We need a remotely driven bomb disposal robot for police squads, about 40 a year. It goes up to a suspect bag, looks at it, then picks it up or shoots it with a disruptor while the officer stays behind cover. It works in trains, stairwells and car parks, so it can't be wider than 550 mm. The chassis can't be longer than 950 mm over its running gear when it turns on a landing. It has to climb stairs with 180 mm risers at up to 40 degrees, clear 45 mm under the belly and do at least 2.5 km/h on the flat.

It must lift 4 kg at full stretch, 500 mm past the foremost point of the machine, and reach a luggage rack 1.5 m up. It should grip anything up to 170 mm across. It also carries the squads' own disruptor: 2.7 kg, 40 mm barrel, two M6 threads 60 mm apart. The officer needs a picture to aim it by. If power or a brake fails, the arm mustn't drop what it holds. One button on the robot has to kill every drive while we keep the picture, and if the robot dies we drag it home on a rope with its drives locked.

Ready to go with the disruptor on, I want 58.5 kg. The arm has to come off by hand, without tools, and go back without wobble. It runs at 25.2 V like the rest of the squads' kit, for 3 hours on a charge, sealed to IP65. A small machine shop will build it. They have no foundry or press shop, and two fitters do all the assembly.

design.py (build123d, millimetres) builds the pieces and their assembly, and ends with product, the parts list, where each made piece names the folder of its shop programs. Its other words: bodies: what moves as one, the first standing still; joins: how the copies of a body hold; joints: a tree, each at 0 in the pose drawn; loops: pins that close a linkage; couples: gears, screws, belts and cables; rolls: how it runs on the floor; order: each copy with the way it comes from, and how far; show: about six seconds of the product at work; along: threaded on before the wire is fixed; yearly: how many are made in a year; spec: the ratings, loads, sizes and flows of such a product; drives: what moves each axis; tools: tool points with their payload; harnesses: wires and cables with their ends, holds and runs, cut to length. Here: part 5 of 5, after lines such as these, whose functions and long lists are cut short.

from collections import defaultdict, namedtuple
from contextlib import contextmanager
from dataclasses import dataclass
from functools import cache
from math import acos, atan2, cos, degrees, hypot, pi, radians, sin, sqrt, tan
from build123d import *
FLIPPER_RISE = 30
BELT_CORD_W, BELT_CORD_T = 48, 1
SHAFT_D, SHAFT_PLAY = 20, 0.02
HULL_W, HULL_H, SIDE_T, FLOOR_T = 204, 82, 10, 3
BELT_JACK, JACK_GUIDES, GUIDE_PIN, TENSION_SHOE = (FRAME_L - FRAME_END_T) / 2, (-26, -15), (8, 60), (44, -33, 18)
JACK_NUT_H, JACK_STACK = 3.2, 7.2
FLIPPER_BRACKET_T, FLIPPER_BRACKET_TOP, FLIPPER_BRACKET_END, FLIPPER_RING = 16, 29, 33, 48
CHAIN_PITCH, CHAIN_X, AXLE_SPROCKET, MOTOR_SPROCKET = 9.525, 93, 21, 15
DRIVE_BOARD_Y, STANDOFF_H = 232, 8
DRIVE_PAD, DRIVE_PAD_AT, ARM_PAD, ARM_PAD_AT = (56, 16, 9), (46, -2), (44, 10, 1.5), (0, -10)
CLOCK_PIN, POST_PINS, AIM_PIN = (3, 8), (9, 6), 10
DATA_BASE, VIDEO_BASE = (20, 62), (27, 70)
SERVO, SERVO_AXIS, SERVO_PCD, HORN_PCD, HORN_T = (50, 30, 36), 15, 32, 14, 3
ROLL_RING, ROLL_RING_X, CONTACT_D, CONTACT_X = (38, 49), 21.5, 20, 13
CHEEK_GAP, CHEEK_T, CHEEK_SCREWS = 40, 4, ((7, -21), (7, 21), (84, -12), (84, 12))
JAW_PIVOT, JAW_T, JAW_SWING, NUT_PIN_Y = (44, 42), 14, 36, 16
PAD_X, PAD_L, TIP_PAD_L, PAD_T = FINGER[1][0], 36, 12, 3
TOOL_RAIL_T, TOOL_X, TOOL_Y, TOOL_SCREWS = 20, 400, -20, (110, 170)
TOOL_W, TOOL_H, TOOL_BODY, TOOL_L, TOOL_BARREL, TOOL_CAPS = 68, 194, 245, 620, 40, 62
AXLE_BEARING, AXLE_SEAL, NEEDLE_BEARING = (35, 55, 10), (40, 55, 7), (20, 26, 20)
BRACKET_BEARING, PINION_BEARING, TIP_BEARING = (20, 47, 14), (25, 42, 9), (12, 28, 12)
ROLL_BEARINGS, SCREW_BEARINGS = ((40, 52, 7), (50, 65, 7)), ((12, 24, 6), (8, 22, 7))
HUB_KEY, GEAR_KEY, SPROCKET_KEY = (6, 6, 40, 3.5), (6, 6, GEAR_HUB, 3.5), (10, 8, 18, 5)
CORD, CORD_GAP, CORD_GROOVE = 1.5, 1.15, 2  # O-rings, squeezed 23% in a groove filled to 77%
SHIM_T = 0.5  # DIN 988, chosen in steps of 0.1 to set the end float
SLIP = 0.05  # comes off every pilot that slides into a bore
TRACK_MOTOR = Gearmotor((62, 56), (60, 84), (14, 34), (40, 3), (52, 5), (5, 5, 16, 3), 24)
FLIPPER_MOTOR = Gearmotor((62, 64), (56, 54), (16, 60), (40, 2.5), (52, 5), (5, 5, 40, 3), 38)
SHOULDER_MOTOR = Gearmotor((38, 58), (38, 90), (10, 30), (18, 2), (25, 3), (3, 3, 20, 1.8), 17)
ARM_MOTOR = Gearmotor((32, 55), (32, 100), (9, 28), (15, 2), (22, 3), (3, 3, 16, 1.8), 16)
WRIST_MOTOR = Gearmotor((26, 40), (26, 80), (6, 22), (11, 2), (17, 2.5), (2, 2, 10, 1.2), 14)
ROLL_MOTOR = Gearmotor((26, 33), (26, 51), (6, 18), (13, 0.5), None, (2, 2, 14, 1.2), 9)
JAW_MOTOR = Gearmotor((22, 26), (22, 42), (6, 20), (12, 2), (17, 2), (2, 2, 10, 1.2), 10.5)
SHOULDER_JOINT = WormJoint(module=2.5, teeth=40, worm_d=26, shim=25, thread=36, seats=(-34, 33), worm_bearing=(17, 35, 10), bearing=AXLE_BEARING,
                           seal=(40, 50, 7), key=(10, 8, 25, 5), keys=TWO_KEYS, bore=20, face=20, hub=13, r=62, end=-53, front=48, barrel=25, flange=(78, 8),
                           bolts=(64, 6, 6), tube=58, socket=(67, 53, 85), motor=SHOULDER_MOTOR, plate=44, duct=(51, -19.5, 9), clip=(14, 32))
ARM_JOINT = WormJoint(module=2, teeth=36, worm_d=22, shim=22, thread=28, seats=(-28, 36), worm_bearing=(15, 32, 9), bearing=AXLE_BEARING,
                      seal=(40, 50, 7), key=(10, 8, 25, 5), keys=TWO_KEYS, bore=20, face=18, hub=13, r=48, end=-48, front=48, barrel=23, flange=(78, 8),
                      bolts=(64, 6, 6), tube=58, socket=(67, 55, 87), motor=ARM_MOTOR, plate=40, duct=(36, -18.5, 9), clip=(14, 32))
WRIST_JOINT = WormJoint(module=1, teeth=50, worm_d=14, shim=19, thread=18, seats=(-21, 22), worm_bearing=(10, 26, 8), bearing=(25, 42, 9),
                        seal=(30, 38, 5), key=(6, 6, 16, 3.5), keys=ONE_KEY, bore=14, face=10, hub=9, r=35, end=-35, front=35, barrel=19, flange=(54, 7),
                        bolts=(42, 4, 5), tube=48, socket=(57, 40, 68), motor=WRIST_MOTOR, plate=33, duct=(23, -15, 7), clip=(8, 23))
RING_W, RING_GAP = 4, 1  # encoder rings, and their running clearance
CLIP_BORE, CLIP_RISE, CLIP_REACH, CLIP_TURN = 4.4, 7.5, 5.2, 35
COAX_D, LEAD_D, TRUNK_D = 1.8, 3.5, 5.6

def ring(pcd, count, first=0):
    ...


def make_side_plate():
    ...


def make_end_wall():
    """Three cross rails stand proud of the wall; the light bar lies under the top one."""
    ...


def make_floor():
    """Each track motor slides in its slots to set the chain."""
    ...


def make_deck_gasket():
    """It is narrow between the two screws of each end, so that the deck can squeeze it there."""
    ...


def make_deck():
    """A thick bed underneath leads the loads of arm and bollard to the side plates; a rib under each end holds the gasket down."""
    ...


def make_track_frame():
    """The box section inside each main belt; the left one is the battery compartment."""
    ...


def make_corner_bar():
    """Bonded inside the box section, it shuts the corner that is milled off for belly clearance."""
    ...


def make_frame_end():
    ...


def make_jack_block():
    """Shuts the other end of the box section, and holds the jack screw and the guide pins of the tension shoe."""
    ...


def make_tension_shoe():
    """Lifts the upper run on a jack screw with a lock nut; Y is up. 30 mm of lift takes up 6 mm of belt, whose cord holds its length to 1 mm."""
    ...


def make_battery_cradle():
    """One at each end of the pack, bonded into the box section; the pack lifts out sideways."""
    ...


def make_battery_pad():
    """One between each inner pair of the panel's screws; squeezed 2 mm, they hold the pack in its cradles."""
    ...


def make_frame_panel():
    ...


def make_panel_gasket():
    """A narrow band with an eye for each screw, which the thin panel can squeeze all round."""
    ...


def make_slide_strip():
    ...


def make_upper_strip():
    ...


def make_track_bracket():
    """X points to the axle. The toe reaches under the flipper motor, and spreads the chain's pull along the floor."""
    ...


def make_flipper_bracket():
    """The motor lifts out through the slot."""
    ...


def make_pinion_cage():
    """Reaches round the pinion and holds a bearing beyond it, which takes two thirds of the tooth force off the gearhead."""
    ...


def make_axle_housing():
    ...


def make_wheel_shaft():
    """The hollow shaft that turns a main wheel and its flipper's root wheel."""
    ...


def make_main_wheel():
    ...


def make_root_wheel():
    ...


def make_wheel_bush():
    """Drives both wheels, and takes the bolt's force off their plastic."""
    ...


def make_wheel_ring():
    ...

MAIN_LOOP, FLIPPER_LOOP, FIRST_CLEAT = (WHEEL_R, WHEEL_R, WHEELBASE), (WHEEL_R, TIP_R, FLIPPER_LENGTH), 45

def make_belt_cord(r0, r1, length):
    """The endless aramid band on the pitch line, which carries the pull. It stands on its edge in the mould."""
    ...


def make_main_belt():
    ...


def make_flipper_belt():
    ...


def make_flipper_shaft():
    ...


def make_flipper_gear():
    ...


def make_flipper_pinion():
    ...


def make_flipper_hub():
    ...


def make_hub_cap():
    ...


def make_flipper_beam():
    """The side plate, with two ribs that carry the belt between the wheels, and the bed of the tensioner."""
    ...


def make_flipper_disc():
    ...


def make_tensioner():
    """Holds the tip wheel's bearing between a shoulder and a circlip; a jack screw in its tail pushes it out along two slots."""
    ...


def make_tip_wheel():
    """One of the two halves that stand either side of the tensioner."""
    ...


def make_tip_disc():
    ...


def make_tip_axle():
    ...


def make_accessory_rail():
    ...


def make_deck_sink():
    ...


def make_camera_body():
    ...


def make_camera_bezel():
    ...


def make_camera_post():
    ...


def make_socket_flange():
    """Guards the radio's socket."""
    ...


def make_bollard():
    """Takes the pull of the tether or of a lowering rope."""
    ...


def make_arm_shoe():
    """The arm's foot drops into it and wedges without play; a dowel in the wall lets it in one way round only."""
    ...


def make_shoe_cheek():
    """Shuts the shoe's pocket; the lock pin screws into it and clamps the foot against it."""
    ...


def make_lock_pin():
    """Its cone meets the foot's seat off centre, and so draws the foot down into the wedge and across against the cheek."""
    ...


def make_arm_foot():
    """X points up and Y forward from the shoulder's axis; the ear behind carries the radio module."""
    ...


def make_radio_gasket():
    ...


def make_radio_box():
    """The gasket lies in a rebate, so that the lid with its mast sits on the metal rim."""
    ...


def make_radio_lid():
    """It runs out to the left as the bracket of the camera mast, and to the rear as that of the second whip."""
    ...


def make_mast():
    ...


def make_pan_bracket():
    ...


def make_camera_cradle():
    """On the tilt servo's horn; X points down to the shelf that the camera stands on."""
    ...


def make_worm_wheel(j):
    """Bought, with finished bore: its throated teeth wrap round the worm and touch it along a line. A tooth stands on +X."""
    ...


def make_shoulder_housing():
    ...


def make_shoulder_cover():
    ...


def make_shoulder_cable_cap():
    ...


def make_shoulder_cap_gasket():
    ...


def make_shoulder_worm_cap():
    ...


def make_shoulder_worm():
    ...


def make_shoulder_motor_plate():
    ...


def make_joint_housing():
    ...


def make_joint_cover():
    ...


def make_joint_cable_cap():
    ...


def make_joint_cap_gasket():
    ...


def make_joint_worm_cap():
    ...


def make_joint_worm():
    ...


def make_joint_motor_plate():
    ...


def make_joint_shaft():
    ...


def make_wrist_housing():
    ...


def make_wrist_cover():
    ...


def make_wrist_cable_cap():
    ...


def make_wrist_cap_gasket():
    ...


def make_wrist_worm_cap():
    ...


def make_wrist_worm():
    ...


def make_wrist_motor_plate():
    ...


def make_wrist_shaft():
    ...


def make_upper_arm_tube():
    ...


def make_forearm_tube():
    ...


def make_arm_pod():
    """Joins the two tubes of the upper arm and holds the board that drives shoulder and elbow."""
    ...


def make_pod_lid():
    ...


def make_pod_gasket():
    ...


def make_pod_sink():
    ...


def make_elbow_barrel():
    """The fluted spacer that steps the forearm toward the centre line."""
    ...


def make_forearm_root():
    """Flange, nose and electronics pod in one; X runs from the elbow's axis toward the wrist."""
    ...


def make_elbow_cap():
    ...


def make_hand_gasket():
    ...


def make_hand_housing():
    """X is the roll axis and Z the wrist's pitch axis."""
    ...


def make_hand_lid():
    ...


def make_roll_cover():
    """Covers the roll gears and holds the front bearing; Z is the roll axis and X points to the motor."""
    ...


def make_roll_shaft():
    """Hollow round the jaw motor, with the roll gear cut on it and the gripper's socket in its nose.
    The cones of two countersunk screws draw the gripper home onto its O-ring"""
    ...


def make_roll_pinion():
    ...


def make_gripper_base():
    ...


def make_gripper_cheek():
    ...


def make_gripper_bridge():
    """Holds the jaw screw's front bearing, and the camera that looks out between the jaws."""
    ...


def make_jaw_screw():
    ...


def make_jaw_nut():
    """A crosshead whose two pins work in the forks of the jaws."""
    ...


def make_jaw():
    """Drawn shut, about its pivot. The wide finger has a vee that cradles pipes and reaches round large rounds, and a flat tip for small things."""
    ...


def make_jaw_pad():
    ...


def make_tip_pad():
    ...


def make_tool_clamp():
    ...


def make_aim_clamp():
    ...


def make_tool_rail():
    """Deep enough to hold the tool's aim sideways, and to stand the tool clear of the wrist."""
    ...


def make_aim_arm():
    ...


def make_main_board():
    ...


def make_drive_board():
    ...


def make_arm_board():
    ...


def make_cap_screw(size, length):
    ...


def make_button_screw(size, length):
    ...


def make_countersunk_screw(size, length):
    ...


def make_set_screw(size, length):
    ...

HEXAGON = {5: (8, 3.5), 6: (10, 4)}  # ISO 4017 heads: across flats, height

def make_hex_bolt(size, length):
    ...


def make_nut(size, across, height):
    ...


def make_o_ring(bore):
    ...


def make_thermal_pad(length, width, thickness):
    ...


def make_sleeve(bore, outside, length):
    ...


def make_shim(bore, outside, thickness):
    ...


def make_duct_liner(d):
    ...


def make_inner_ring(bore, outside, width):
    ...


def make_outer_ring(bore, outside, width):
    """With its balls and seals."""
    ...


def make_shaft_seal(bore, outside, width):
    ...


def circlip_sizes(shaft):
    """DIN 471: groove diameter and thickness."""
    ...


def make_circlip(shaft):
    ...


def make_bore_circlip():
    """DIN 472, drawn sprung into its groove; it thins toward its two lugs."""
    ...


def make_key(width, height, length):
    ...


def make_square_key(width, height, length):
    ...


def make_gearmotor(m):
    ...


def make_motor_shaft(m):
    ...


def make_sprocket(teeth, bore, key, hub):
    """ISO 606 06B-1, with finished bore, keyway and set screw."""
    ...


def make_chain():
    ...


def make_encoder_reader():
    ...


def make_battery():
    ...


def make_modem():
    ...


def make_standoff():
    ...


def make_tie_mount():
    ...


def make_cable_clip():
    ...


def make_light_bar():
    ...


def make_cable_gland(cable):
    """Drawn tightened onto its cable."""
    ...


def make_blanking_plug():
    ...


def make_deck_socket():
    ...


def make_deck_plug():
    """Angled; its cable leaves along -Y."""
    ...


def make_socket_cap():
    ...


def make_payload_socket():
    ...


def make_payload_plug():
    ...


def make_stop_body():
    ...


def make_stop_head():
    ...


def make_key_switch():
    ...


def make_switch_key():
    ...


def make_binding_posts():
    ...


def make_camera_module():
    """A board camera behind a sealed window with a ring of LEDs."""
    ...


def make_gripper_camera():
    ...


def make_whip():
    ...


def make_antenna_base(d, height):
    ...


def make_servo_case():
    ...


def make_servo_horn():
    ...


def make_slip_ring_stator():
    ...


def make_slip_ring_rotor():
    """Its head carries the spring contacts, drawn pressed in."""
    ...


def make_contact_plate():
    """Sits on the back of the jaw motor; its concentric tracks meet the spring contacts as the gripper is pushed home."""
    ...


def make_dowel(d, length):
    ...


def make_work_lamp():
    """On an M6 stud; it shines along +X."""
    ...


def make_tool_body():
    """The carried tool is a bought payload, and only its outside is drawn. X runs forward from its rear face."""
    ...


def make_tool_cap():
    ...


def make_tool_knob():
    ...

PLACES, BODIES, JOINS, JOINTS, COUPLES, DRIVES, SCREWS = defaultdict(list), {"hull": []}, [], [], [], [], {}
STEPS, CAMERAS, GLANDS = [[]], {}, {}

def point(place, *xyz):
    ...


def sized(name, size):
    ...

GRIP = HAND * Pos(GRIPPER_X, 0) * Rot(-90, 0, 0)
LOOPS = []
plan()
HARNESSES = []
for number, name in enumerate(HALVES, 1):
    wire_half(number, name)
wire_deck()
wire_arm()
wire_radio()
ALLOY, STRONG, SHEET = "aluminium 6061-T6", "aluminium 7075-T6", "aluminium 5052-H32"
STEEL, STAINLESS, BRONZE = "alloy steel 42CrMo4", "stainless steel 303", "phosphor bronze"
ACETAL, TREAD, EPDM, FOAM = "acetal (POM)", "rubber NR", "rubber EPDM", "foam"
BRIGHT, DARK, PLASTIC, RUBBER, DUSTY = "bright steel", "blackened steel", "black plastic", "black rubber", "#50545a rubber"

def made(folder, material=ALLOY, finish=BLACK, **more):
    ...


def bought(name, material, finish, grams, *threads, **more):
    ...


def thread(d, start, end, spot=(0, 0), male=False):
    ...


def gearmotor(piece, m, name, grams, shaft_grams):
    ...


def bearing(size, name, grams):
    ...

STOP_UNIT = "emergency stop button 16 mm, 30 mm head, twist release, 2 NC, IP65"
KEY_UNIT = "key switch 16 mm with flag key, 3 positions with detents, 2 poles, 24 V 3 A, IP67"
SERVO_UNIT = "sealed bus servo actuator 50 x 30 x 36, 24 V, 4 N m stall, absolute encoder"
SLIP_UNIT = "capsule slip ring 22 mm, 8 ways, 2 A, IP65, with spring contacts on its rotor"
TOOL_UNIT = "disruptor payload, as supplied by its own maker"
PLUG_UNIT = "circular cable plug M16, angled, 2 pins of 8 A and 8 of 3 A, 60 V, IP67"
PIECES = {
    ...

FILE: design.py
    "Wrist cap gasket": made("wrist_cap_gasket", FOAM, RUBBER),
    "Main board": made("main_board", "FR4", "green"),
    "Drive board": made("drive_board", "FR4", "green"),
    "Arm board": made("arm_board", "FR4", "green"),
    **SCREWS,
    **gearmotor("Track motor", TRACK_MOTOR, "brushless planetary gear motor 62 mm, 24 V 330 W, 26 to 1, 18 N m, 150 rpm, Hall sensors, brake", 2000, 60),
    **gearmotor("Flipper motor", FLIPPER_MOTOR, "brushless planetary gear motor 62 mm, 24 V 80 W, 400 to 1, 58 N m, 7.2 rpm, slip clutch, Hall sensors, brake", 1500, 115),
    **gearmotor("Shoulder motor", SHOULDER_MOTOR, "high-torque planetary gear motor 38 mm, 24 V 110 W, 120 to 1, 15 N m, 53 rpm, brake", 860, 24),
    **gearmotor("Elbow motor", ARM_MOTOR, "high-torque planetary gear motor 32 mm, 24 V 110 W, 72 to 1, 7.4 N m, 108 rpm, brake", 620, 17),
    **gearmotor("Wrist motor", WRIST_MOTOR, "planetary gear motor 26 mm, 24 V 45 W, 35 to 1, 1.5 N m, 250 rpm, brake", 290, 8),
    **gearmotor("Roll motor", ROLL_MOTOR, "planetary gear motor 26 mm with flange, 24 V 20 W, 231 to 1, 3.4 N m, 32 rpm, brake", 215, 7),
    **gearmotor("Jaw motor", JAW_MOTOR, "planetary gear motor 22 mm, 24 V 30 W, 111 to 1, 2.4 N m, 88 rpm, encoder", 138, 8),
    **{f"{kind} worm wheel": bought(f"throated worm wheel, module {j.module}, {j.teeth} teeth, for a single-start {j.worm_d} mm worm, CuAl10Ni, bore {j.bearing[0]}, {len(j.keys)} x keyway {j.key[0]}",
                                    BRONZE, "bronze", grams) for kind, j, grams in (("Shoulder", SHOULDER_JOINT, 870), ("Joint", ARM_JOINT, 460), ("Wrist", WRIST_JOINT, 160))},
    **{f"{kind} belt cord": bought(f"endless woven aramid band {BELT_CORD_W} x {BELT_CORD_T}, {length} long, dipped for rubber, 3 kN at 1% stretch", "fabric", "#8a7a3a fabric", grams)
       for kind, length, grams in (("Main", 1720, 90), ("Flipper", 820, 43))},
    **bearing(AXLE_BEARING, "ball bearing 6907-2RS", 75),
    **bearing(WRIST_JOINT.bearing, "ball bearing 6905-2RS", 42),
    **bearing(SHOULDER_JOINT.worm_bearing, "angular contact ball bearing 7003", 40),
    **bearing(ARM_JOINT.worm_bearing, "angular contact ball bearing 7002", 30),
    **bearing(WRIST_JOINT.worm_bearing, "angular contact ball bearing 7000", 19),
    **bearing(BRACKET_BEARING, "ball bearing 6204-2RS", 106),
    **bearing(TIP_BEARING, "double row ball bearing 3001-2RS", 30),
    **bearing(ROLL_BEARINGS[0], "thin section ball bearing 6808-2RS", 33),
    **bearing(ROLL_BEARINGS[1], "thin section ball bearing 6810-2RS", 52),
    **bearing(SCREW_BEARINGS[0], "angular contact ball bearing 71901-2RS", 11),
    **bearing(SCREW_BEARINGS[1], "angular contact ball bearing 708-2RS", 12),
    **{sized("Shaft seal", size): bought("rotary shaft seal {} x {} x {}, type A".format(*size), "rubber NBR", RUBBER, grams)
       for size, grams in ((AXLE_SEAL, 12), (ARM_JOINT.seal, 9), (WRIST_JOINT.seal, 4))},
    **{sized("Key", key): bought("parallel key DIN6885 A {} x {} x {}".format(*key), "steel C45", "steel", round(key[0] * key[1] * key[2] * 0.007, 1))
       for key in (SPROCKET_KEY, *[m.key for m in (TRACK_MOTOR, FLIPPER_MOTOR, SHOULDER_MOTOR, ARM_MOTOR, WRIST_MOTOR, ROLL_MOTOR, JAW_MOTOR)])},
    **{sized("Square key", key): bought("parallel key DIN6885 B {} x {} x {}".format(*key), "steel C45", "steel", round(key[0] * key[1] * key[2] * 0.0078, 1))
       for key in (HUB_KEY, GEAR_KEY, ARM_JOINT.key, WRIST_JOINT.key)},
    **{sized("Shim", (*size, SHIM_T)): bought("shim ring DIN 988 {} x {} x {}".format(*size, SHIM_T), "spring steel", "steel", round((size[1] ** 2 - size[0] ** 2) * 0.003, 1))
       for size in ((SHAFT_D, 28), (SCREW_BEARINGS[1][0], 14), *[(j.shim, j.worm_bearing[1]) for j in (SHOULDER_JOINT, ARM_JOINT, WRIST_JOINT)])},
    **{piece: {"bought": f"ORING {piece.split()[1]}x{CORD}", "material": "rubber NBR", "finish": RUBBER} for piece in PLACES if piece.startswith("O-ring")},
    **{sized("Thermal pad", size): bought("adhesive thermal gap pad {} x {} x {}, 3 W/mK".format(*size), "silicone", "grey rubber", grams)
       for size, grams in ((DRIVE_PAD, 22), (ARM_PAD, 2))},
    **{f"Circlip {d}": bought(f"shaft circlip DIN 471 {d} x {circlip_sizes(d)[1]}", "spring steel", DARK, d / 9, flexible=True) for d in (25, 35)},
    "Bore circlip": bought("bore circlip DIN 472 28 x 1.2, groove 29.4 x 1.3", "spring steel", DARK, 1.8, flexible=True),
    **{f"Encoder ring {d}": bought(f"magnetic encoder ring, bore {d}", "stainless steel 430", "black", grams) for d, grams in ((20, 44), (25, 20), (35, 28), (38, 22))},
    "Encoder reader": bought("absolute magnetic encoder reader, 5 V, PWM output, with leads", "PBT-GF30", "black plastic", 3),
    "Axle sprocket": bought("sprocket 06B-1, 21 teeth, bore 35 with DIN 6885 keyway 10 wide", "steel C45", DARK, 205,
                            {"male": False, "d": 4, "pitch": 0.7, "from": [-17.5, 0, -6], "to": [-25.4, 0, -6]}),
    "Motor sprocket": bought("sprocket 06B-1, 15 teeth, bore 14 with keyway", "steel C45", DARK, 110,
                             {"male": False, "d": 4, "pitch": 0.7, "from": [-7, 0, -6], "to": [-16.4, 0, -6]}),
    "Chain": bought("roller chain 06B-1, simplex, 52 pitches", "steel", DARK, 200),
    "Needle bearing": bought("drawn cup needle bearing HK2020-2RS, 20 x 26 x 20", "bearing steel 100Cr6", BRIGHT, 24),
    "Thrust washer": bought("PTFE-lined thrust washer 20 x 36 x 1.5", BRONZE, "bronze", 8),
    "Battery": bought("lithium-ion battery pack 7S4P, 25.2 V 20 Ah, in a hard case with protection board, thermistor, 30 A fuse and XT60 socket", "ABS V0", "blue plastic", 2400),
    "Radio modem": bought("radio modem with video encoder, CAN and servo bus, 24 V 12 W", ALLOY, "aluminium", 110),
    "Standoff": bought("hexagon standoff M3 x 8, male-female, 5.5 across flats", "stainless steel 303", "steel", 1.5,
                       thread(3, 0, -FLOOR_T, male=True), thread(3, STANDOFF_H, STANDOFF_H - 6)),
    "Board support": bought("adhesive board support 10 x 8", "PA6", "white plastic", 0.6),
    "Tie mount": bought("adhesive cable tie mount 12.5 x 12.5", "PA6", "white plastic", 0.5),
    "Light bar": bought("sealed LED light bar 150 x 11, 24 V 4 W", "PC", "#8a8f96 plastic", 25),
    **{f"Cable gland {d}": bought(f"cable gland M12 x 1.5 with insert for {d} mm cable, IP68", "brass C360", "nickel", 10, thread(12, 0, -6, male=True))
       for d in (LEAD_D, TRUNK_D)},
    "Cable clip": bought("stand-off cable clip 4.4 mm, screw fixing", "PA6", "white plastic", 0.3),
    "Coax grommet": bought("sealing grommet 8 x 6, for 1.8 mm coax", EPDM, RUBBER, 0.3),
    **{f"Duct liner {d}": bought(f"nylon cable bushing {d} x 7", "PA6", "white plastic", 0.1) for d in (ARM_JOINT.duct[2], WRIST_JOINT.duct[2])},
    "Port sleeve": bought("rubber sleeve 20 x 27 x 8", EPDM, RUBBER, 2.5),
    "Cable bush": bought("split cable bush 16 x 8, for 4.4 mm cable", EPDM, RUBBER, 1.5),
    "Blanking plug": bought("blanking plug M16 x 1.5 with O-ring", "brass C360", "nickel", 12, thread(16, 0, -6, male=True)),
    "Deck socket": bought("circular panel socket M16, 2 pins of 8 A and 8 of 3 A, 60 V, IP67, with leads", "brass C360", "nickel", 22,
                          thread(16, 0, -10, male=True), thread(16, 4, 12, male=True)),
    "Charge socket": bought("circular panel socket M16, 2 pins, 60 V 10 A, IP67, with leads", "brass C360", "nickel", 22,
                            thread(16, 0, -10, male=True), thread(16, 4, 12, male=True)),
    "Socket cap": bought("sealing cap for M16 circular socket, IP67", "brass C360", "nickel", 14, thread(16, 5, 12)),
    "Payload socket": bought("circular panel socket M12, 2 pins, 60 V 4 A, IP67, with leads", "brass C360", "nickel", 12,
                             thread(12, 0, -6, male=True), thread(12, 4, 12, male=True)),
    "Payload plug": bought("circular cable plug M12, 2 pins, straight, 60 V 4 A, IP67", "PA6", "black plastic", 14, thread(12, 5, 12)),
    "Contact plate": bought("contact plate 35 mm with 8 gilt concentric tracks, 2 A, for spring contacts", "PBT-GF30", "black plastic", 8),
    "Radio plug": bought(PLUG_UNIT + ", key A", "PA6", "#1fae6a plastic", 35, thread(16, 5, 12)),
    "Arm plug": bought(PLUG_UNIT + ", key B", "zinc", "nickel", 55, thread(16, 5, 12)),
    "Stop button": bought(STOP_UNIT, "PA6", "yellow plastic", 16, thread(16, 0, -10, male=True)),
    "Stop button head": bought(STOP_UNIT, "PA6", "red plastic", 7),

    "Key switch": bought(KEY_UNIT, "PA6", "black plastic", 20, thread(16, 0, -12, male=True)),
    "Switch key": bought(KEY_UNIT, "PA6", "yellow plastic", 6),
    "Panel nut": bought("panel ring nut M16 x 1.5", "PA6", "grey plastic", 1.5, thread(16, 0, 4)),
    "Binding posts": bought("twin binding post 4 mm, 19 mm centres, 10 A", "PA6", "red plastic", 18),
    "Camera module": bought("camera module 36 mm with window and LED ring, 24 V 2 W, composite video", "glass", "#23262e plastic", 30),
    "Gripper camera": bought("bullet camera 19 mm with LED ring, 24 V 2 W, composite video", ALLOY, "black", 10),
    **{f"{name} antenna base": bought(f"antenna base {d} x {h}, 50 ohm, M12 stud", ALLOY, "#85888e metal", grams, thread(12, 0, -8, male=True), thread(8, h, h - 12))
       for name, (d, h), grams in (("Data", DATA_BASE, 55), ("Video", VIDEO_BASE, 105))},
    "Whip": bought("whip antenna 320 mm, M8 stud", "PA6-GF30", "black plastic", 55, thread(8, 0, -10, male=True)),
    "Servo": bought(SERVO_UNIT, ALLOY, "black plastic", 92, *[thread(2.5, -SERVO[2], 6 - SERVO[2], s) for s in ring(SERVO_PCD, 4, 45)]),
    "Servo horn": bought(SERVO_UNIT, ALLOY, "aluminium", 5, *[thread(2.5, HORN_T, HORN_T - 6, s) for s in ring(HORN_PCD, 4, 45)]),
    "Slip ring": bought(SLIP_UNIT, "PA6", "black plastic", 35),
    "Slip ring rotor": bought(SLIP_UNIT, "PA6", "black plastic", 4),
    **{piece: bought(f"hardened dowel pin ISO 8734 {size}", "stainless steel 420", BRIGHT, grams)
       for piece, size, grams in (("Nut pin", "6 x 24", 5.3), ("Jaw pin", "8 x 50", 19.6), ("Flange dowel", "6 x 16", 3.5),
                                  ("Guide pin", "8 x 60", 23.5), ("Clock pin", "3 x 8", 0.4))},
    "Jack nut": {"bought": "ISO4035 M5", "material": "stainless steel 304", "finish": "stainless steel"},
    "Jack lock nut": {"bought": "ISO4035 M6", "material": "stainless steel 304", "finish": "stainless steel"},
    "Antenna nut": bought("thin lock nut M12 x 1.5, 15 across flats", "brass C360", "nickel", 2, thread(12, 0, 3)),
    "Jaw spacer": bought("spacer sleeve 8.2 x 14 x 13", "PA6", "black plastic", 1.5),
    "Work lamp": bought("LED work lamp 44 mm, 24 V 10 W, IP67, M6 stud", ALLOY, "black paint", 110, thread(6, -28, -38, male=True)),
    "Tool": bought(TOOL_UNIT, ALLOY, "#f4581c paint", 2300, *[thread(6, -TOOL_W / 2, 13 - TOOL_W / 2, (x, 0)) for x in TOOL_SCREWS]),
    "Tool knob": bought(TOOL_UNIT, "stainless steel 304", "stainless steel", 350),
    "Tool end cap": bought(TOOL_UNIT, "HDPE", "#5c606b plastic", 6),
}


def copies(piece, part):
    return [place * part for place in PLACES[piece]]


if __name__ == "__main__":
    assembly = Compound(children=[
        *copies("Floor", make_floor()),  # Floor
        *copies("Side plate", make_side_plate()),  # Side plate
        *copies("End wall", make_end_wall()),  # End wall
        *copies("Deck", make_deck()),  # Deck
        *copies("Deck gasket", make_deck_gasket()),  # Deck gasket
        *copies("Track frame", make_track_frame()),  # Track frame
        *copies("Corner bar", make_corner_bar()),  # Corner bar
        *copies("Frame end", make_frame_end()),  # Frame end
        *copies("Jack block", make_jack_block()),  # Jack block
        *copies("Tension shoe", make_tension_shoe()),  # Tension shoe
        *copies("Battery cradle", make_battery_cradle()),  # Battery cradle
        *copies("Battery pad", make_battery_pad()),  # Battery pad
        *copies("Upper strip", make_upper_strip()),  # Upper strip
        *copies("Frame panel", make_frame_panel()),  # Frame panel
        *copies("Slide strip", make_slide_strip()),  # Slide strip
        *copies("Track bracket", make_track_bracket()),  # Track bracket
        *copies("Flipper bracket", make_flipper_bracket()),  # Flipper bracket
        *copies("Pinion cage", make_pinion_cage()),  # Pinion cage
        *copies("Axle housing", make_axle_housing()),  # Axle housing
        *copies("Wheel shaft", make_wheel_shaft()),  # Wheel shaft
        *copies("Main wheel", make_main_wheel()),  # Main wheel
        *copies("Root wheel", make_root_wheel()),  # Root wheel
        *copies("Wheel ring", make_wheel_ring()),  # Wheel ring
        *copies("Main belt", make_main_belt()),  # Main belt
        *copies("Flipper belt", make_flipper_belt()),  # Flipper belt
        *copies("Flipper shaft", make_flipper_shaft()),  # Flipper shaft
        *copies("Flipper gear", make_flipper_gear()),  # Flipper gear
        *copies("Flipper pinion", make_flipper_pinion()),  # Flipper pinion
        *copies("Flipper hub", make_flipper_hub()),  # Flipper hub
        *copies("Hub cap", make_hub_cap()),  # Hub cap
        *copies("Flipper beam", make_flipper_beam()),  # Flipper beam
        *copies("Flipper disc", make_flipper_disc()),  # Flipper disc
        *copies("Tensioner", make_tensioner()),  # Tensioner
        *copies("Tip wheel", make_tip_wheel()),  # Tip wheel
        *copies("Tip disc", make_tip_disc()),  # Tip disc
        *copies("Tip axle", make_tip_axle()),  # Tip axle
        *copies("Accessory rail", make_accessory_rail()),  # Accessory rail
        *copies("Deck heat sink", make_deck_sink()),  # Deck heat sink
        *copies("Camera body", make_camera_body()),  # Camera body
        *copies("Camera bezel", make_camera_bezel()),  # Camera bezel
        *copies("Camera post", make_camera_post()),  # Camera post
        *copies("Bollard", make_bollard()),  # Bollard
        *copies("Arm shoe", make_arm_shoe()),  # Arm shoe
        *copies("Shoe cheek", make_shoe_cheek()),  # Shoe cheek
        *copies("Lock pin", make_lock_pin()),  # Lock pin
        *copies("Socket flange", make_socket_flange()),  # Socket flange
        *copies("Arm foot", make_arm_foot()),  # Arm foot
        *copies("Radio box", make_radio_box()),  # Radio box
        *copies("Radio lid", make_radio_lid()),  # Radio lid
        *copies("Mast", make_mast()),  # Mast
        *copies("Pan bracket", make_pan_bracket()),  # Pan bracket
        *copies("Camera cradle", make_camera_cradle()),  # Camera cradle
        *copies("Shoulder housing", make_shoulder_housing()),  # Shoulder housing
        *copies("Shoulder cover", make_shoulder_cover()),  # Shoulder cover
        *copies("Shoulder cable cap", make_shoulder_cable_cap()),  # Shoulder cable cap
        *copies("Shoulder cap gasket", make_shoulder_cap_gasket()),  # Shoulder cap gasket
        *copies("Shoulder worm cap", make_shoulder_worm_cap()),  # Shoulder worm cap
        *copies("Shoulder worm", make_shoulder_worm()),  # Shoulder worm
        *copies("Shoulder motor plate", make_shoulder_motor_plate()),  # Shoulder motor plate
        *copies("Joint housing", make_joint_housing()),  # Joint housing
        *copies("Joint cover", make_joint_cover()),  # Joint cover
        *copies("Joint cable cap", make_joint_cable_cap()),  # Joint cable cap
        *copies("Joint worm cap", make_joint_worm_cap()),  # Joint worm cap
        *copies("Joint worm", make_joint_worm()),  # Joint worm
        *copies("Joint motor plate", make_joint_motor_plate()),  # Joint motor plate
        *copies("Joint shaft", make_joint_shaft()),  # Joint shaft
        *copies("Wrist housing", make_wrist_housing()),  # Wrist housing
        *copies("Wrist cover", make_wrist_cover()),  # Wrist cover
        *copies("Wrist cable cap", make_wrist_cable_cap()),  # Wrist cable cap
        *copies("Wrist worm cap", make_wrist_worm_cap()),  # Wrist worm cap
        *copies("Wrist worm", make_wrist_worm()),  # Wrist worm
        *copies("Wrist motor plate", make_wrist_motor_plate()),  # Wrist motor plate
        *copies("Wrist shaft", make_wrist_shaft()),  # Wrist shaft
        *copies("Upper arm tube", make_upper_arm_tube()),  # Upper arm tube
        *copies("Forearm tube", make_forearm_tube()),  # Forearm tube
        *copies("Arm pod", make_arm_pod()),  # Arm pod
        *copies("Pod lid", make_pod_lid()),  # Pod lid
        *copies("Pod heat sink", make_pod_sink()),  # Pod heat sink
        *copies("Elbow barrel", make_elbow_barrel()),  # Elbow barrel
        *copies("Forearm root", make_forearm_root()),  # Forearm root
        *copies("Elbow cap", make_elbow_cap()),  # Elbow cap
        *copies("Hand housing", make_hand_housing()),  # Hand housing
        *copies("Hand lid", make_hand_lid()),  # Hand lid
        *copies("Roll cover", make_roll_cover()),  # Roll cover
        *copies("Roll shaft", make_roll_shaft()),  # Roll shaft
        *copies("Roll pinion", make_roll_pinion()),  # Roll pinion
        *copies("Gripper base", make_gripper_base()),  # Gripper base
        *copies("Gripper cheek", make_gripper_cheek()),  # Gripper cheek
        *copies("Gripper bridge", make_gripper_bridge()),  # Gripper bridge
        *copies("Jaw screw", make_jaw_screw()),  # Jaw screw
        *copies("Jaw nut", make_jaw_nut()),  # Jaw nut
        *copies("Jaw", make_jaw()),  # Jaw
        *copies("Jaw pad", make_jaw_pad()),  # Jaw pad
        *copies("Tip pad", make_tip_pad()),  # Tip pad
        *copies("Tool clamp", make_tool_clamp()),  # Tool clamp
        *copies("Aim clamp", make_aim_clamp()),  # Aim clamp
        *copies("Tool rail", make_tool_rail()),  # Tool rail
        *copies("Aim arm", make_aim_arm()),  # Aim arm
        *copies("Wheel bush", make_wheel_bush()),  # Wheel bush
        *copies("Radio gasket", make_radio_gasket()),  # Radio gasket
        *copies("Panel gasket", make_panel_gasket()),  # Panel gasket
        *copies("Pod gasket", make_pod_gasket()),  # Pod gasket
        *copies("Hand gasket", make_hand_gasket()),  # Hand gasket
        *copies("Joint cap gasket", make_joint_cap_gasket()),  # Joint cap gasket
        *copies("Wrist cap gasket", make_wrist_cap_gasket()),  # Wrist cap gasket
        *copies("Main board", make_main_board()),  # Main board
        *copies("Drive board", make_drive_board()),  # Drive board
        *copies("Arm board", make_arm_board()),  # Arm board
        *copies("Antenna nut", make_nut(12, 15, 3)),  # Antenna nut
        *copies("Arm plug", make_deck_plug()),  # Arm plug
        *copies("Axle sprocket", make_sprocket(AXLE_SPROCKET, AXLE_BEARING[0], SPROCKET_KEY, 20.4)),  # Axle sprocket
        *copies("Battery", make_battery()),  # Battery
        *copies("Binding posts", make_binding_posts()),  # Binding posts
        *copies("Blanking plug", make_blanking_plug()),  # Blanking plug
        *copies("Board support", make_sleeve(4, 10, STANDOFF_H)),  # Board support
        *copies("Bore circlip", make_bore_circlip()),  # Bore circlip
        *copies("Button screw M3x18", make_button_screw(3, 18)),  # Button screw M3x18
        *copies("Button screw M3x6", make_button_screw(3, 6)),  # Button screw M3x6
        *copies("Button screw M3x8", make_button_screw(3, 8)),  # Button screw M3x8
        *copies("Button screw M4x10", make_button_screw(4, 10)),  # Button screw M4x10
        *copies("Button screw M4x12", make_button_screw(4, 12)),  # Button screw M4x12
        *copies("Button screw M4x6", make_button_screw(4, 6)),  # Button screw M4x6
        *copies("Button screw M4x8", make_button_screw(4, 8)),  # Button screw M4x8
        *copies("Button screw M5x12", make_button_screw(5, 12)),  # Button screw M5x12
        *copies("Button screw M5x16", make_button_screw(5, 16)),  # Button screw M5x16
        *copies("Button screw M5x20", make_button_screw(5, 20)),  # Button screw M5x20
        *copies("Button screw M6x12", make_button_screw(6, 12)),  # Button screw M6x12
        *copies("Button screw M6x16", make_button_screw(6, 16)),  # Button screw M6x16
        *copies("Button screw M6x25", make_button_screw(6, 25)),  # Button screw M6x25
        *copies("Button screw M6x30", make_button_screw(6, 30)),  # Button screw M6x30
        *copies("Button screw M6x35", make_button_screw(6, 35)),  # Button screw M6x35
        *copies("Button screw M6x45", make_button_screw(6, 45)),  # Button screw M6x45
        *copies("Button screw M8x20", make_button_screw(8, 20)),  # Button screw M8x20
        *copies("Button screw M8x30", make_button_screw(8, 30)),  # Button screw M8x30
        *copies("Cable bush", make_sleeve(CLIP_BORE, 16, 8)),  # Cable bush
        *copies("Cable clip", make_cable_clip()),  # Cable clip
        *copies("Cable gland 3.5", make_cable_gland(3.5)),  # Cable gland 3.5
        *copies("Cable gland 5.6", make_cable_gland(5.6)),  # Cable gland 5.6
        *copies("Camera module", make_camera_module()),  # Camera module
        *copies("Cap screw M2.5x10", make_cap_screw(2.5, 10)),  # Cap screw M2.5x10
        *copies("Cap screw M2.5x5", make_cap_screw(2.5, 5)),  # Cap screw M2.5x5
        *copies("Cap screw M2.5x6", make_cap_screw(2.5, 6)),  # Cap screw M2.5x6
        *copies("Cap screw M2.5x8", make_cap_screw(2.5, 8)),  # Cap screw M2.5x8
        *copies("Cap screw M2x8", make_cap_screw(2, 8)),  # Cap screw M2x8
        *copies("Cap screw M3x10", make_cap_screw(3, 10)),  # Cap screw M3x10
        *copies("Cap screw M3x12", make_cap_screw(3, 12)),  # Cap screw M3x12
        *copies("Cap screw M3x6", make_cap_screw(3, 6)),  # Cap screw M3x6
        *copies("Cap screw M3x8", make_cap_screw(3, 8)),  # Cap screw M3x8
        *copies("Cap screw M4x10", make_cap_screw(4, 10)),  # Cap screw M4x10
        *copies("Cap screw M4x12", make_cap_screw(4, 12)),  # Cap screw M4x12
        *copies("Cap screw M4x25", make_cap_screw(4, 25)),  # Cap screw M4x25
        *copies("Cap screw M4x6", make_cap_screw(4, 6)),  # Cap screw M4x6
        *copies("Cap screw M5x14", make_cap_screw(5, 14)),  # Cap screw M5x14
        *copies("Cap screw M5x16", make_cap_screw(5, 16)),  # Cap screw M5x16
        *copies("Cap screw M5x20", make_cap_screw(5, 20)),  # Cap screw M5x20
        *copies("Cap screw M5x25", make_cap_screw(5, 25)),  # Cap screw M5x25
        *copies("Cap screw M5x45", make_cap_screw(5, 45)),  # Cap screw M5x45
        *copies("Cap screw M5x60", make_cap_screw(5, 60)),  # Cap screw M5x60
        *copies("Cap screw M6x12", make_cap_screw(6, 12)),  # Cap screw M6x12
        *copies("Cap screw M6x25", make_cap_screw(6, 25)),  # Cap screw M6x25
        *copies("Cap screw M6x90", make_cap_screw(6, 90)),  # Cap screw M6x90
        *copies("Cap screw M8x50", make_cap_screw(8, 50)),  # Cap screw M8x50
        *copies("Chain", make_chain()),  # Chain
        *copies("Charge socket", make_deck_socket()),  # Charge socket
        *copies("Circlip 25", make_circlip(25)),  # Circlip 25
        *copies("Circlip 35", make_circlip(35)),  # Circlip 35
        *copies("Clock pin", make_dowel(*CLOCK_PIN)),  # Clock pin
        *copies("Coax grommet", make_sleeve(COAX_D + 0.1, 8, 6)),  # Coax grommet
        *copies("Countersunk screw M5x12", make_countersunk_screw(5, 12)),  # Countersunk screw M5x12
        *copies("Contact plate", make_contact_plate()),  # Contact plate
        *copies("Data antenna base", make_antenna_base(*DATA_BASE)),  # Data antenna base
        *copies("Deck socket", make_deck_socket()),  # Deck socket
        *copies("Duct liner 7", make_duct_liner(7)),  # Duct liner 7
        *copies("Duct liner 9", make_duct_liner(9)),  # Duct liner 9
        *copies("Elbow motor", make_gearmotor(ARM_MOTOR)),  # Elbow motor
        *copies("Elbow motor shaft", make_motor_shaft(ARM_MOTOR)),  # Elbow motor shaft
        *copies("Encoder reader", make_encoder_reader()),  # Encoder reader
        *copies("Encoder ring 20", make_sleeve(20 + SLIP, FLIPPER_RING, RING_W)),  # Encoder ring 20
        *copies("Encoder ring 25", make_sleeve(25 + SLIP, WRIST_JOINT.ring, RING_W)),  # Encoder ring 25
        *copies("Encoder ring 35", make_sleeve(35 + SLIP, ARM_JOINT.ring, RING_W)),  # Encoder ring 35
        *copies("Encoder ring 38", make_sleeve(ROLL_RING[0] + SLIP, ROLL_RING[1], RING_W)),  # Encoder ring 38
        *copies("Flange dowel", make_dowel(6, 16)),  # Flange dowel
        *copies("Flipper belt cord", make_belt_cord(*FLIPPER_LOOP)),  # Flipper belt cord
        *copies("Flipper motor", make_gearmotor(FLIPPER_MOTOR)),  # Flipper motor
        *copies("Flipper motor shaft", make_motor_shaft(FLIPPER_MOTOR)),  # Flipper motor shaft
        *copies("Gripper camera", make_gripper_camera()),  # Gripper camera
        *copies("Guide pin", make_dowel(*GUIDE_PIN)),  # Guide pin
        *copies("Hex bolt M5x20", make_hex_bolt(5, 20)),  # Hex bolt M5x20
        *copies("Hex bolt M6x45", make_hex_bolt(6, 45)),  # Hex bolt M6x45
        *copies("Inner ring 10x26x8", make_inner_ring(10, 26, 8)),  # Inner ring 10x26x8
        *copies("Inner ring 12x24x6", make_inner_ring(12, 24, 6)),  # Inner ring 12x24x6
        *copies("Inner ring 12x28x12", make_inner_ring(12, 28, 12)),  # Inner ring 12x28x12
        *copies("Inner ring 15x32x9", make_inner_ring(15, 32, 9)),  # Inner ring 15x32x9
        *copies("Inner ring 17x35x10", make_inner_ring(17, 35, 10)),  # Inner ring 17x35x10
        *copies("Inner ring 20x47x14", make_inner_ring(20, 47, 14)),  # Inner ring 20x47x14
        *copies("Inner ring 25x42x9", make_inner_ring(25, 42, 9)),  # Inner ring 25x42x9
        *copies("Inner ring 35x55x10", make_inner_ring(35, 55, 10)),  # Inner ring 35x55x10
        *copies("Inner ring 40x52x7", make_inner_ring(40, 52, 7)),  # Inner ring 40x52x7
        *copies("Inner ring 50x65x7", make_inner_ring(50, 65, 7)),  # Inner ring 50x65x7
        *copies("Inner ring 8x22x7", make_inner_ring(8, 22, 7)),  # Inner ring 8x22x7
        *copies("Jack lock nut", make_nut(6, HEXAGON[6][0], JACK_NUT_H)),  # Jack lock nut
        *copies("Jack nut", make_nut(5, 8, 2.5)),  # Jack nut
        *copies("Jaw motor", make_gearmotor(JAW_MOTOR)),  # Jaw motor
        *copies("Jaw motor shaft", make_motor_shaft(JAW_MOTOR)),  # Jaw motor shaft
        *copies("Jaw pin", make_dowel(8, 50)),  # Jaw pin
        *copies("Jaw spacer", make_sleeve(8.2, 14, (CHEEK_GAP - JAW_T) / 2 - 0.1)),  # Jaw spacer
        *copies("Joint worm wheel", make_worm_wheel(ARM_JOINT)),  # Joint worm wheel
        *copies("Key 10x8x18", make_key(10, 8, 18)),  # Key 10x8x18
        *copies("Key 2x2x10", make_key(2, 2, 10)),  # Key 2x2x10
        *copies("Key 2x2x14", make_key(2, 2, 14)),  # Key 2x2x14
        *copies("Key 3x3x16", make_key(3, 3, 16)),  # Key 3x3x16
        *copies("Key 3x3x20", make_key(3, 3, 20)),  # Key 3x3x20
        *copies("Key 5x5x16", make_key(5, 5, 16)),  # Key 5x5x16
        *copies("Key 5x5x40", make_key(5, 5, 40)),  # Key 5x5x40
        *copies("Key switch", make_key_switch()),  # Key switch
        *copies("Light bar", make_light_bar()),  # Light bar
        *copies("Main belt cord", make_belt_cord(*MAIN_LOOP)),  # Main belt cord
        *copies("Motor sprocket", make_sprocket(MOTOR_SPROCKET, TRACK_MOTOR.shaft[0], TRACK_MOTOR.key, 17.5)),  # Motor sprocket
        *copies("Needle bearing", make_sleeve(SHAFT_D + 0.04, *NEEDLE_BEARING[1:])),  # Needle bearing
        *copies("Nut pin", make_dowel(6, 24)),  # Nut pin
        *copies("O-ring 107", make_o_ring(107)),  # O-ring 107
        *copies("O-ring 23", make_o_ring(23)),  # O-ring 23
        *copies("O-ring 29", make_o_ring(29)),  # O-ring 29
        *copies("O-ring 32", make_o_ring(32)),  # O-ring 32
        *copies("O-ring 37", make_o_ring(37)),  # O-ring 37
        *copies("O-ring 44", make_o_ring(44)),  # O-ring 44
        *copies("O-ring 53", make_o_ring(53)),  # O-ring 53
        *copies("O-ring 54", make_o_ring(54)),  # O-ring 54
        *copies("O-ring 79", make_o_ring(79)),  # O-ring 79
        *copies("Outer ring 10x26x8", make_outer_ring(10, 26, 8)),  # Outer ring 10x26x8
        *copies("Outer ring 12x24x6", make_outer_ring(12, 24, 6)),  # Outer ring 12x24x6
        *copies("Outer ring 12x28x12", make_outer_ring(12, 28, 12)),  # Outer ring 12x28x12
        *copies("Outer ring 15x32x9", make_outer_ring(15, 32, 9)),  # Outer ring 15x32x9
        *copies("Outer ring 17x35x10", make_outer_ring(17, 35, 10)),  # Outer ring 17x35x10
        *copies("Outer ring 20x47x14", make_outer_ring(20, 47, 14)),  # Outer ring 20x47x14
        *copies("Outer ring 25x42x9", make_outer_ring(25, 42, 9)),  # Outer ring 25x42x9
        *copies("Outer ring 35x55x10", make_outer_ring(35, 55, 10)),  # Outer ring 35x55x10
        *copies("Outer ring 40x52x7", make_outer_ring(40, 52, 7)),  # Outer ring 40x52x7
        *copies("Outer ring 50x65x7", make_outer_ring(50, 65, 7)),  # Outer ring 50x65x7
        *copies("Outer ring 8x22x7", make_outer_ring(8, 22, 7)),  # Outer ring 8x22x7
        *copies("Panel nut", make_sleeve(16, 21, 4)),  # Panel nut
        *copies("Payload plug", make_payload_plug()),  # Payload plug
        *copies("Payload socket", make_payload_socket()),  # Payload socket
        *copies("Port sleeve", make_sleeve(20, 27, 8)),  # Port sleeve
        *copies("Radio modem", make_modem()),  # Radio modem
        *copies("Radio plug", make_deck_plug()),  # Radio plug
        *copies("Roll motor", make_gearmotor(ROLL_MOTOR)),  # Roll motor
        *copies("Roll motor shaft", make_motor_shaft(ROLL_MOTOR)),  # Roll motor shaft
        *copies("Servo", make_servo_case()),  # Servo
        *copies("Servo horn", make_servo_horn()),  # Servo horn
        *copies("Set screw M4x4", make_set_screw(4, 4)),  # Set screw M4x4
        *copies("Set screw M4x8", make_set_screw(4, 8)),  # Set screw M4x8
        *copies("Set screw M5x8", make_set_screw(5, 8)),  # Set screw M5x8
        *copies("Set screw M6x5", make_set_screw(6, 5)),  # Set screw M6x5
        *copies("Shaft seal 30x38x5", make_shaft_seal(30, 38, 5)),  # Shaft seal 30x38x5
        *copies("Shaft seal 40x50x7", make_shaft_seal(40, 50, 7)),  # Shaft seal 40x50x7
        *copies("Shaft seal 40x55x7", make_shaft_seal(40, 55, 7)),  # Shaft seal 40x55x7
        *copies("Shim 19x26x0.5", make_shim(19, 26, 0.5)),  # Shim 19x26x0.5
        *copies("Shim 20x28x0.5", make_shim(20, 28, 0.5)),  # Shim 20x28x0.5
        *copies("Shim 22x32x0.5", make_shim(22, 32, 0.5)),  # Shim 22x32x0.5
        *copies("Shim 25x35x0.5", make_shim(25, 35, 0.5)),  # Shim 25x35x0.5
        *copies("Shim 8x14x0.5", make_shim(8, 14, 0.5)),  # Shim 8x14x0.5
        *copies("Shoulder motor", make_gearmotor(SHOULDER_MOTOR)),  # Shoulder motor
        *copies("Shoulder motor shaft", make_motor_shaft(SHOULDER_MOTOR)),  # Shoulder motor shaft
        *copies("Shoulder worm wheel", make_worm_wheel(SHOULDER_JOINT)),  # Shoulder worm wheel
        *copies("Slip ring", make_slip_ring_stator()),  # Slip ring
        *copies("Slip ring rotor", make_slip_ring_rotor()),  # Slip ring rotor
        *copies("Socket cap", make_socket_cap()),  # Socket cap
        *copies("Square key 10x8x25", make_square_key(10, 8, 25)),  # Square key 10x8x25
        *copies("Square key 6x6x16", make_square_key(6, 6, 16)),  # Square key 6x6x16
        *copies("Square key 6x6x32", make_square_key(6, 6, 32)),  # Square key 6x6x32
        *copies("Square key 6x6x40", make_square_key(6, 6, 40)),  # Square key 6x6x40
        *copies("Standoff", make_standoff()),  # Standoff
        *copies("Stop button", make_stop_body()),  # Stop button
        *copies("Stop button head", make_stop_head()),  # Stop button head
        *copies("Switch key", make_switch_key()),  # Switch key
        *copies("Thermal pad 44x10x1.5", make_thermal_pad(44, 10, 1.5)),  # Thermal pad 44x10x1.5
        *copies("Thermal pad 56x16x9", make_thermal_pad(56, 16, 9)),  # Thermal pad 56x16x9
        *copies("Thrust washer", make_sleeve(SHAFT_D + 0.2, 36, 1.5)),  # Thrust washer
        *copies("Tie mount", make_tie_mount()),  # Tie mount
        *copies("Tool", make_tool_body()),  # Tool
        *copies("Tool end cap", make_tool_cap()),  # Tool end cap
        *copies("Tool knob", make_tool_knob()),  # Tool knob
        *copies("Track motor", make_gearmotor(TRACK_MOTOR)),  # Track motor
        *copies("Track motor shaft", make_motor_shaft(TRACK_MOTOR)),  # Track motor shaft
        *copies("Video antenna base", make_antenna_base(*VIDEO_BASE)),  # Video antenna base
        *copies("Whip", make_whip()),  # Whip
        *copies("Work lamp", make_work_lamp()),  # Work lamp
        *copies("Wrist motor", make_gearmotor(WRIST_MOTOR)),  # Wrist motor
        *copies("Wrist motor shaft", make_motor_shaft(WRIST_MOTOR)),  # Wrist motor shaft
        *copies("Wrist worm wheel", make_worm_wheel(WRIST_JOINT)),  # Wrist worm wheel
    ])

product = {
    "name": "ZEUS 2 tracked bomb disposal robot",
    "yearly": 40,
    "pieces": PIECES,
    "bodies": BODIES,
    "joins": JOINS,
    "joints": JOINTS,
    "couples": COUPLES,
    "loops": LOOPS,
    "drives": DRIVES,
    "tools": [{"on": "Gripper base-1", "at": point(GRIP, JAW_PIVOT[0] + PAD_X, 0, 0), "payload_kg": 4}],
    "rolls": {"along": [0, 1, 0], "wheels": [["rear left wheel", "Main wheel-4"], ["front right wheel", "Main wheel-2"]]},
    "harnesses": HARNESSES,
    "order": STEPS[0],
    "show": [
        {"move": {"roll": 250, "pan": 50, "tilt": 20}, "seconds": 1.2},
        {"move": {"front flippers": -FLIPPER_RISE - 8, "rear flippers": 25, "pan": -10, "jaws": 13}, "seconds": 1},
        {"move": {"shoulder": 19, "elbow": -20, "wrist pitch": 25, "wrist roll": 180}, "seconds": 1.6},
        {"move": {"jaws": 0}, "seconds": 0.7},
        {"move": {"shoulder": -26, "elbow": -9, "wrist pitch": -20, "wrist roll": 0, "tilt": -20}, "seconds": 1.6},
        {"move": {"roll": 0, "front flippers": 25, "shoulder": 0, "elbow": 0, "wrist pitch": 0}, "seconds": 1.2},
    ],
    "spec": {"grams": 58500, "volts": 25.2, "ip": 65, "run_hours": 3},
}
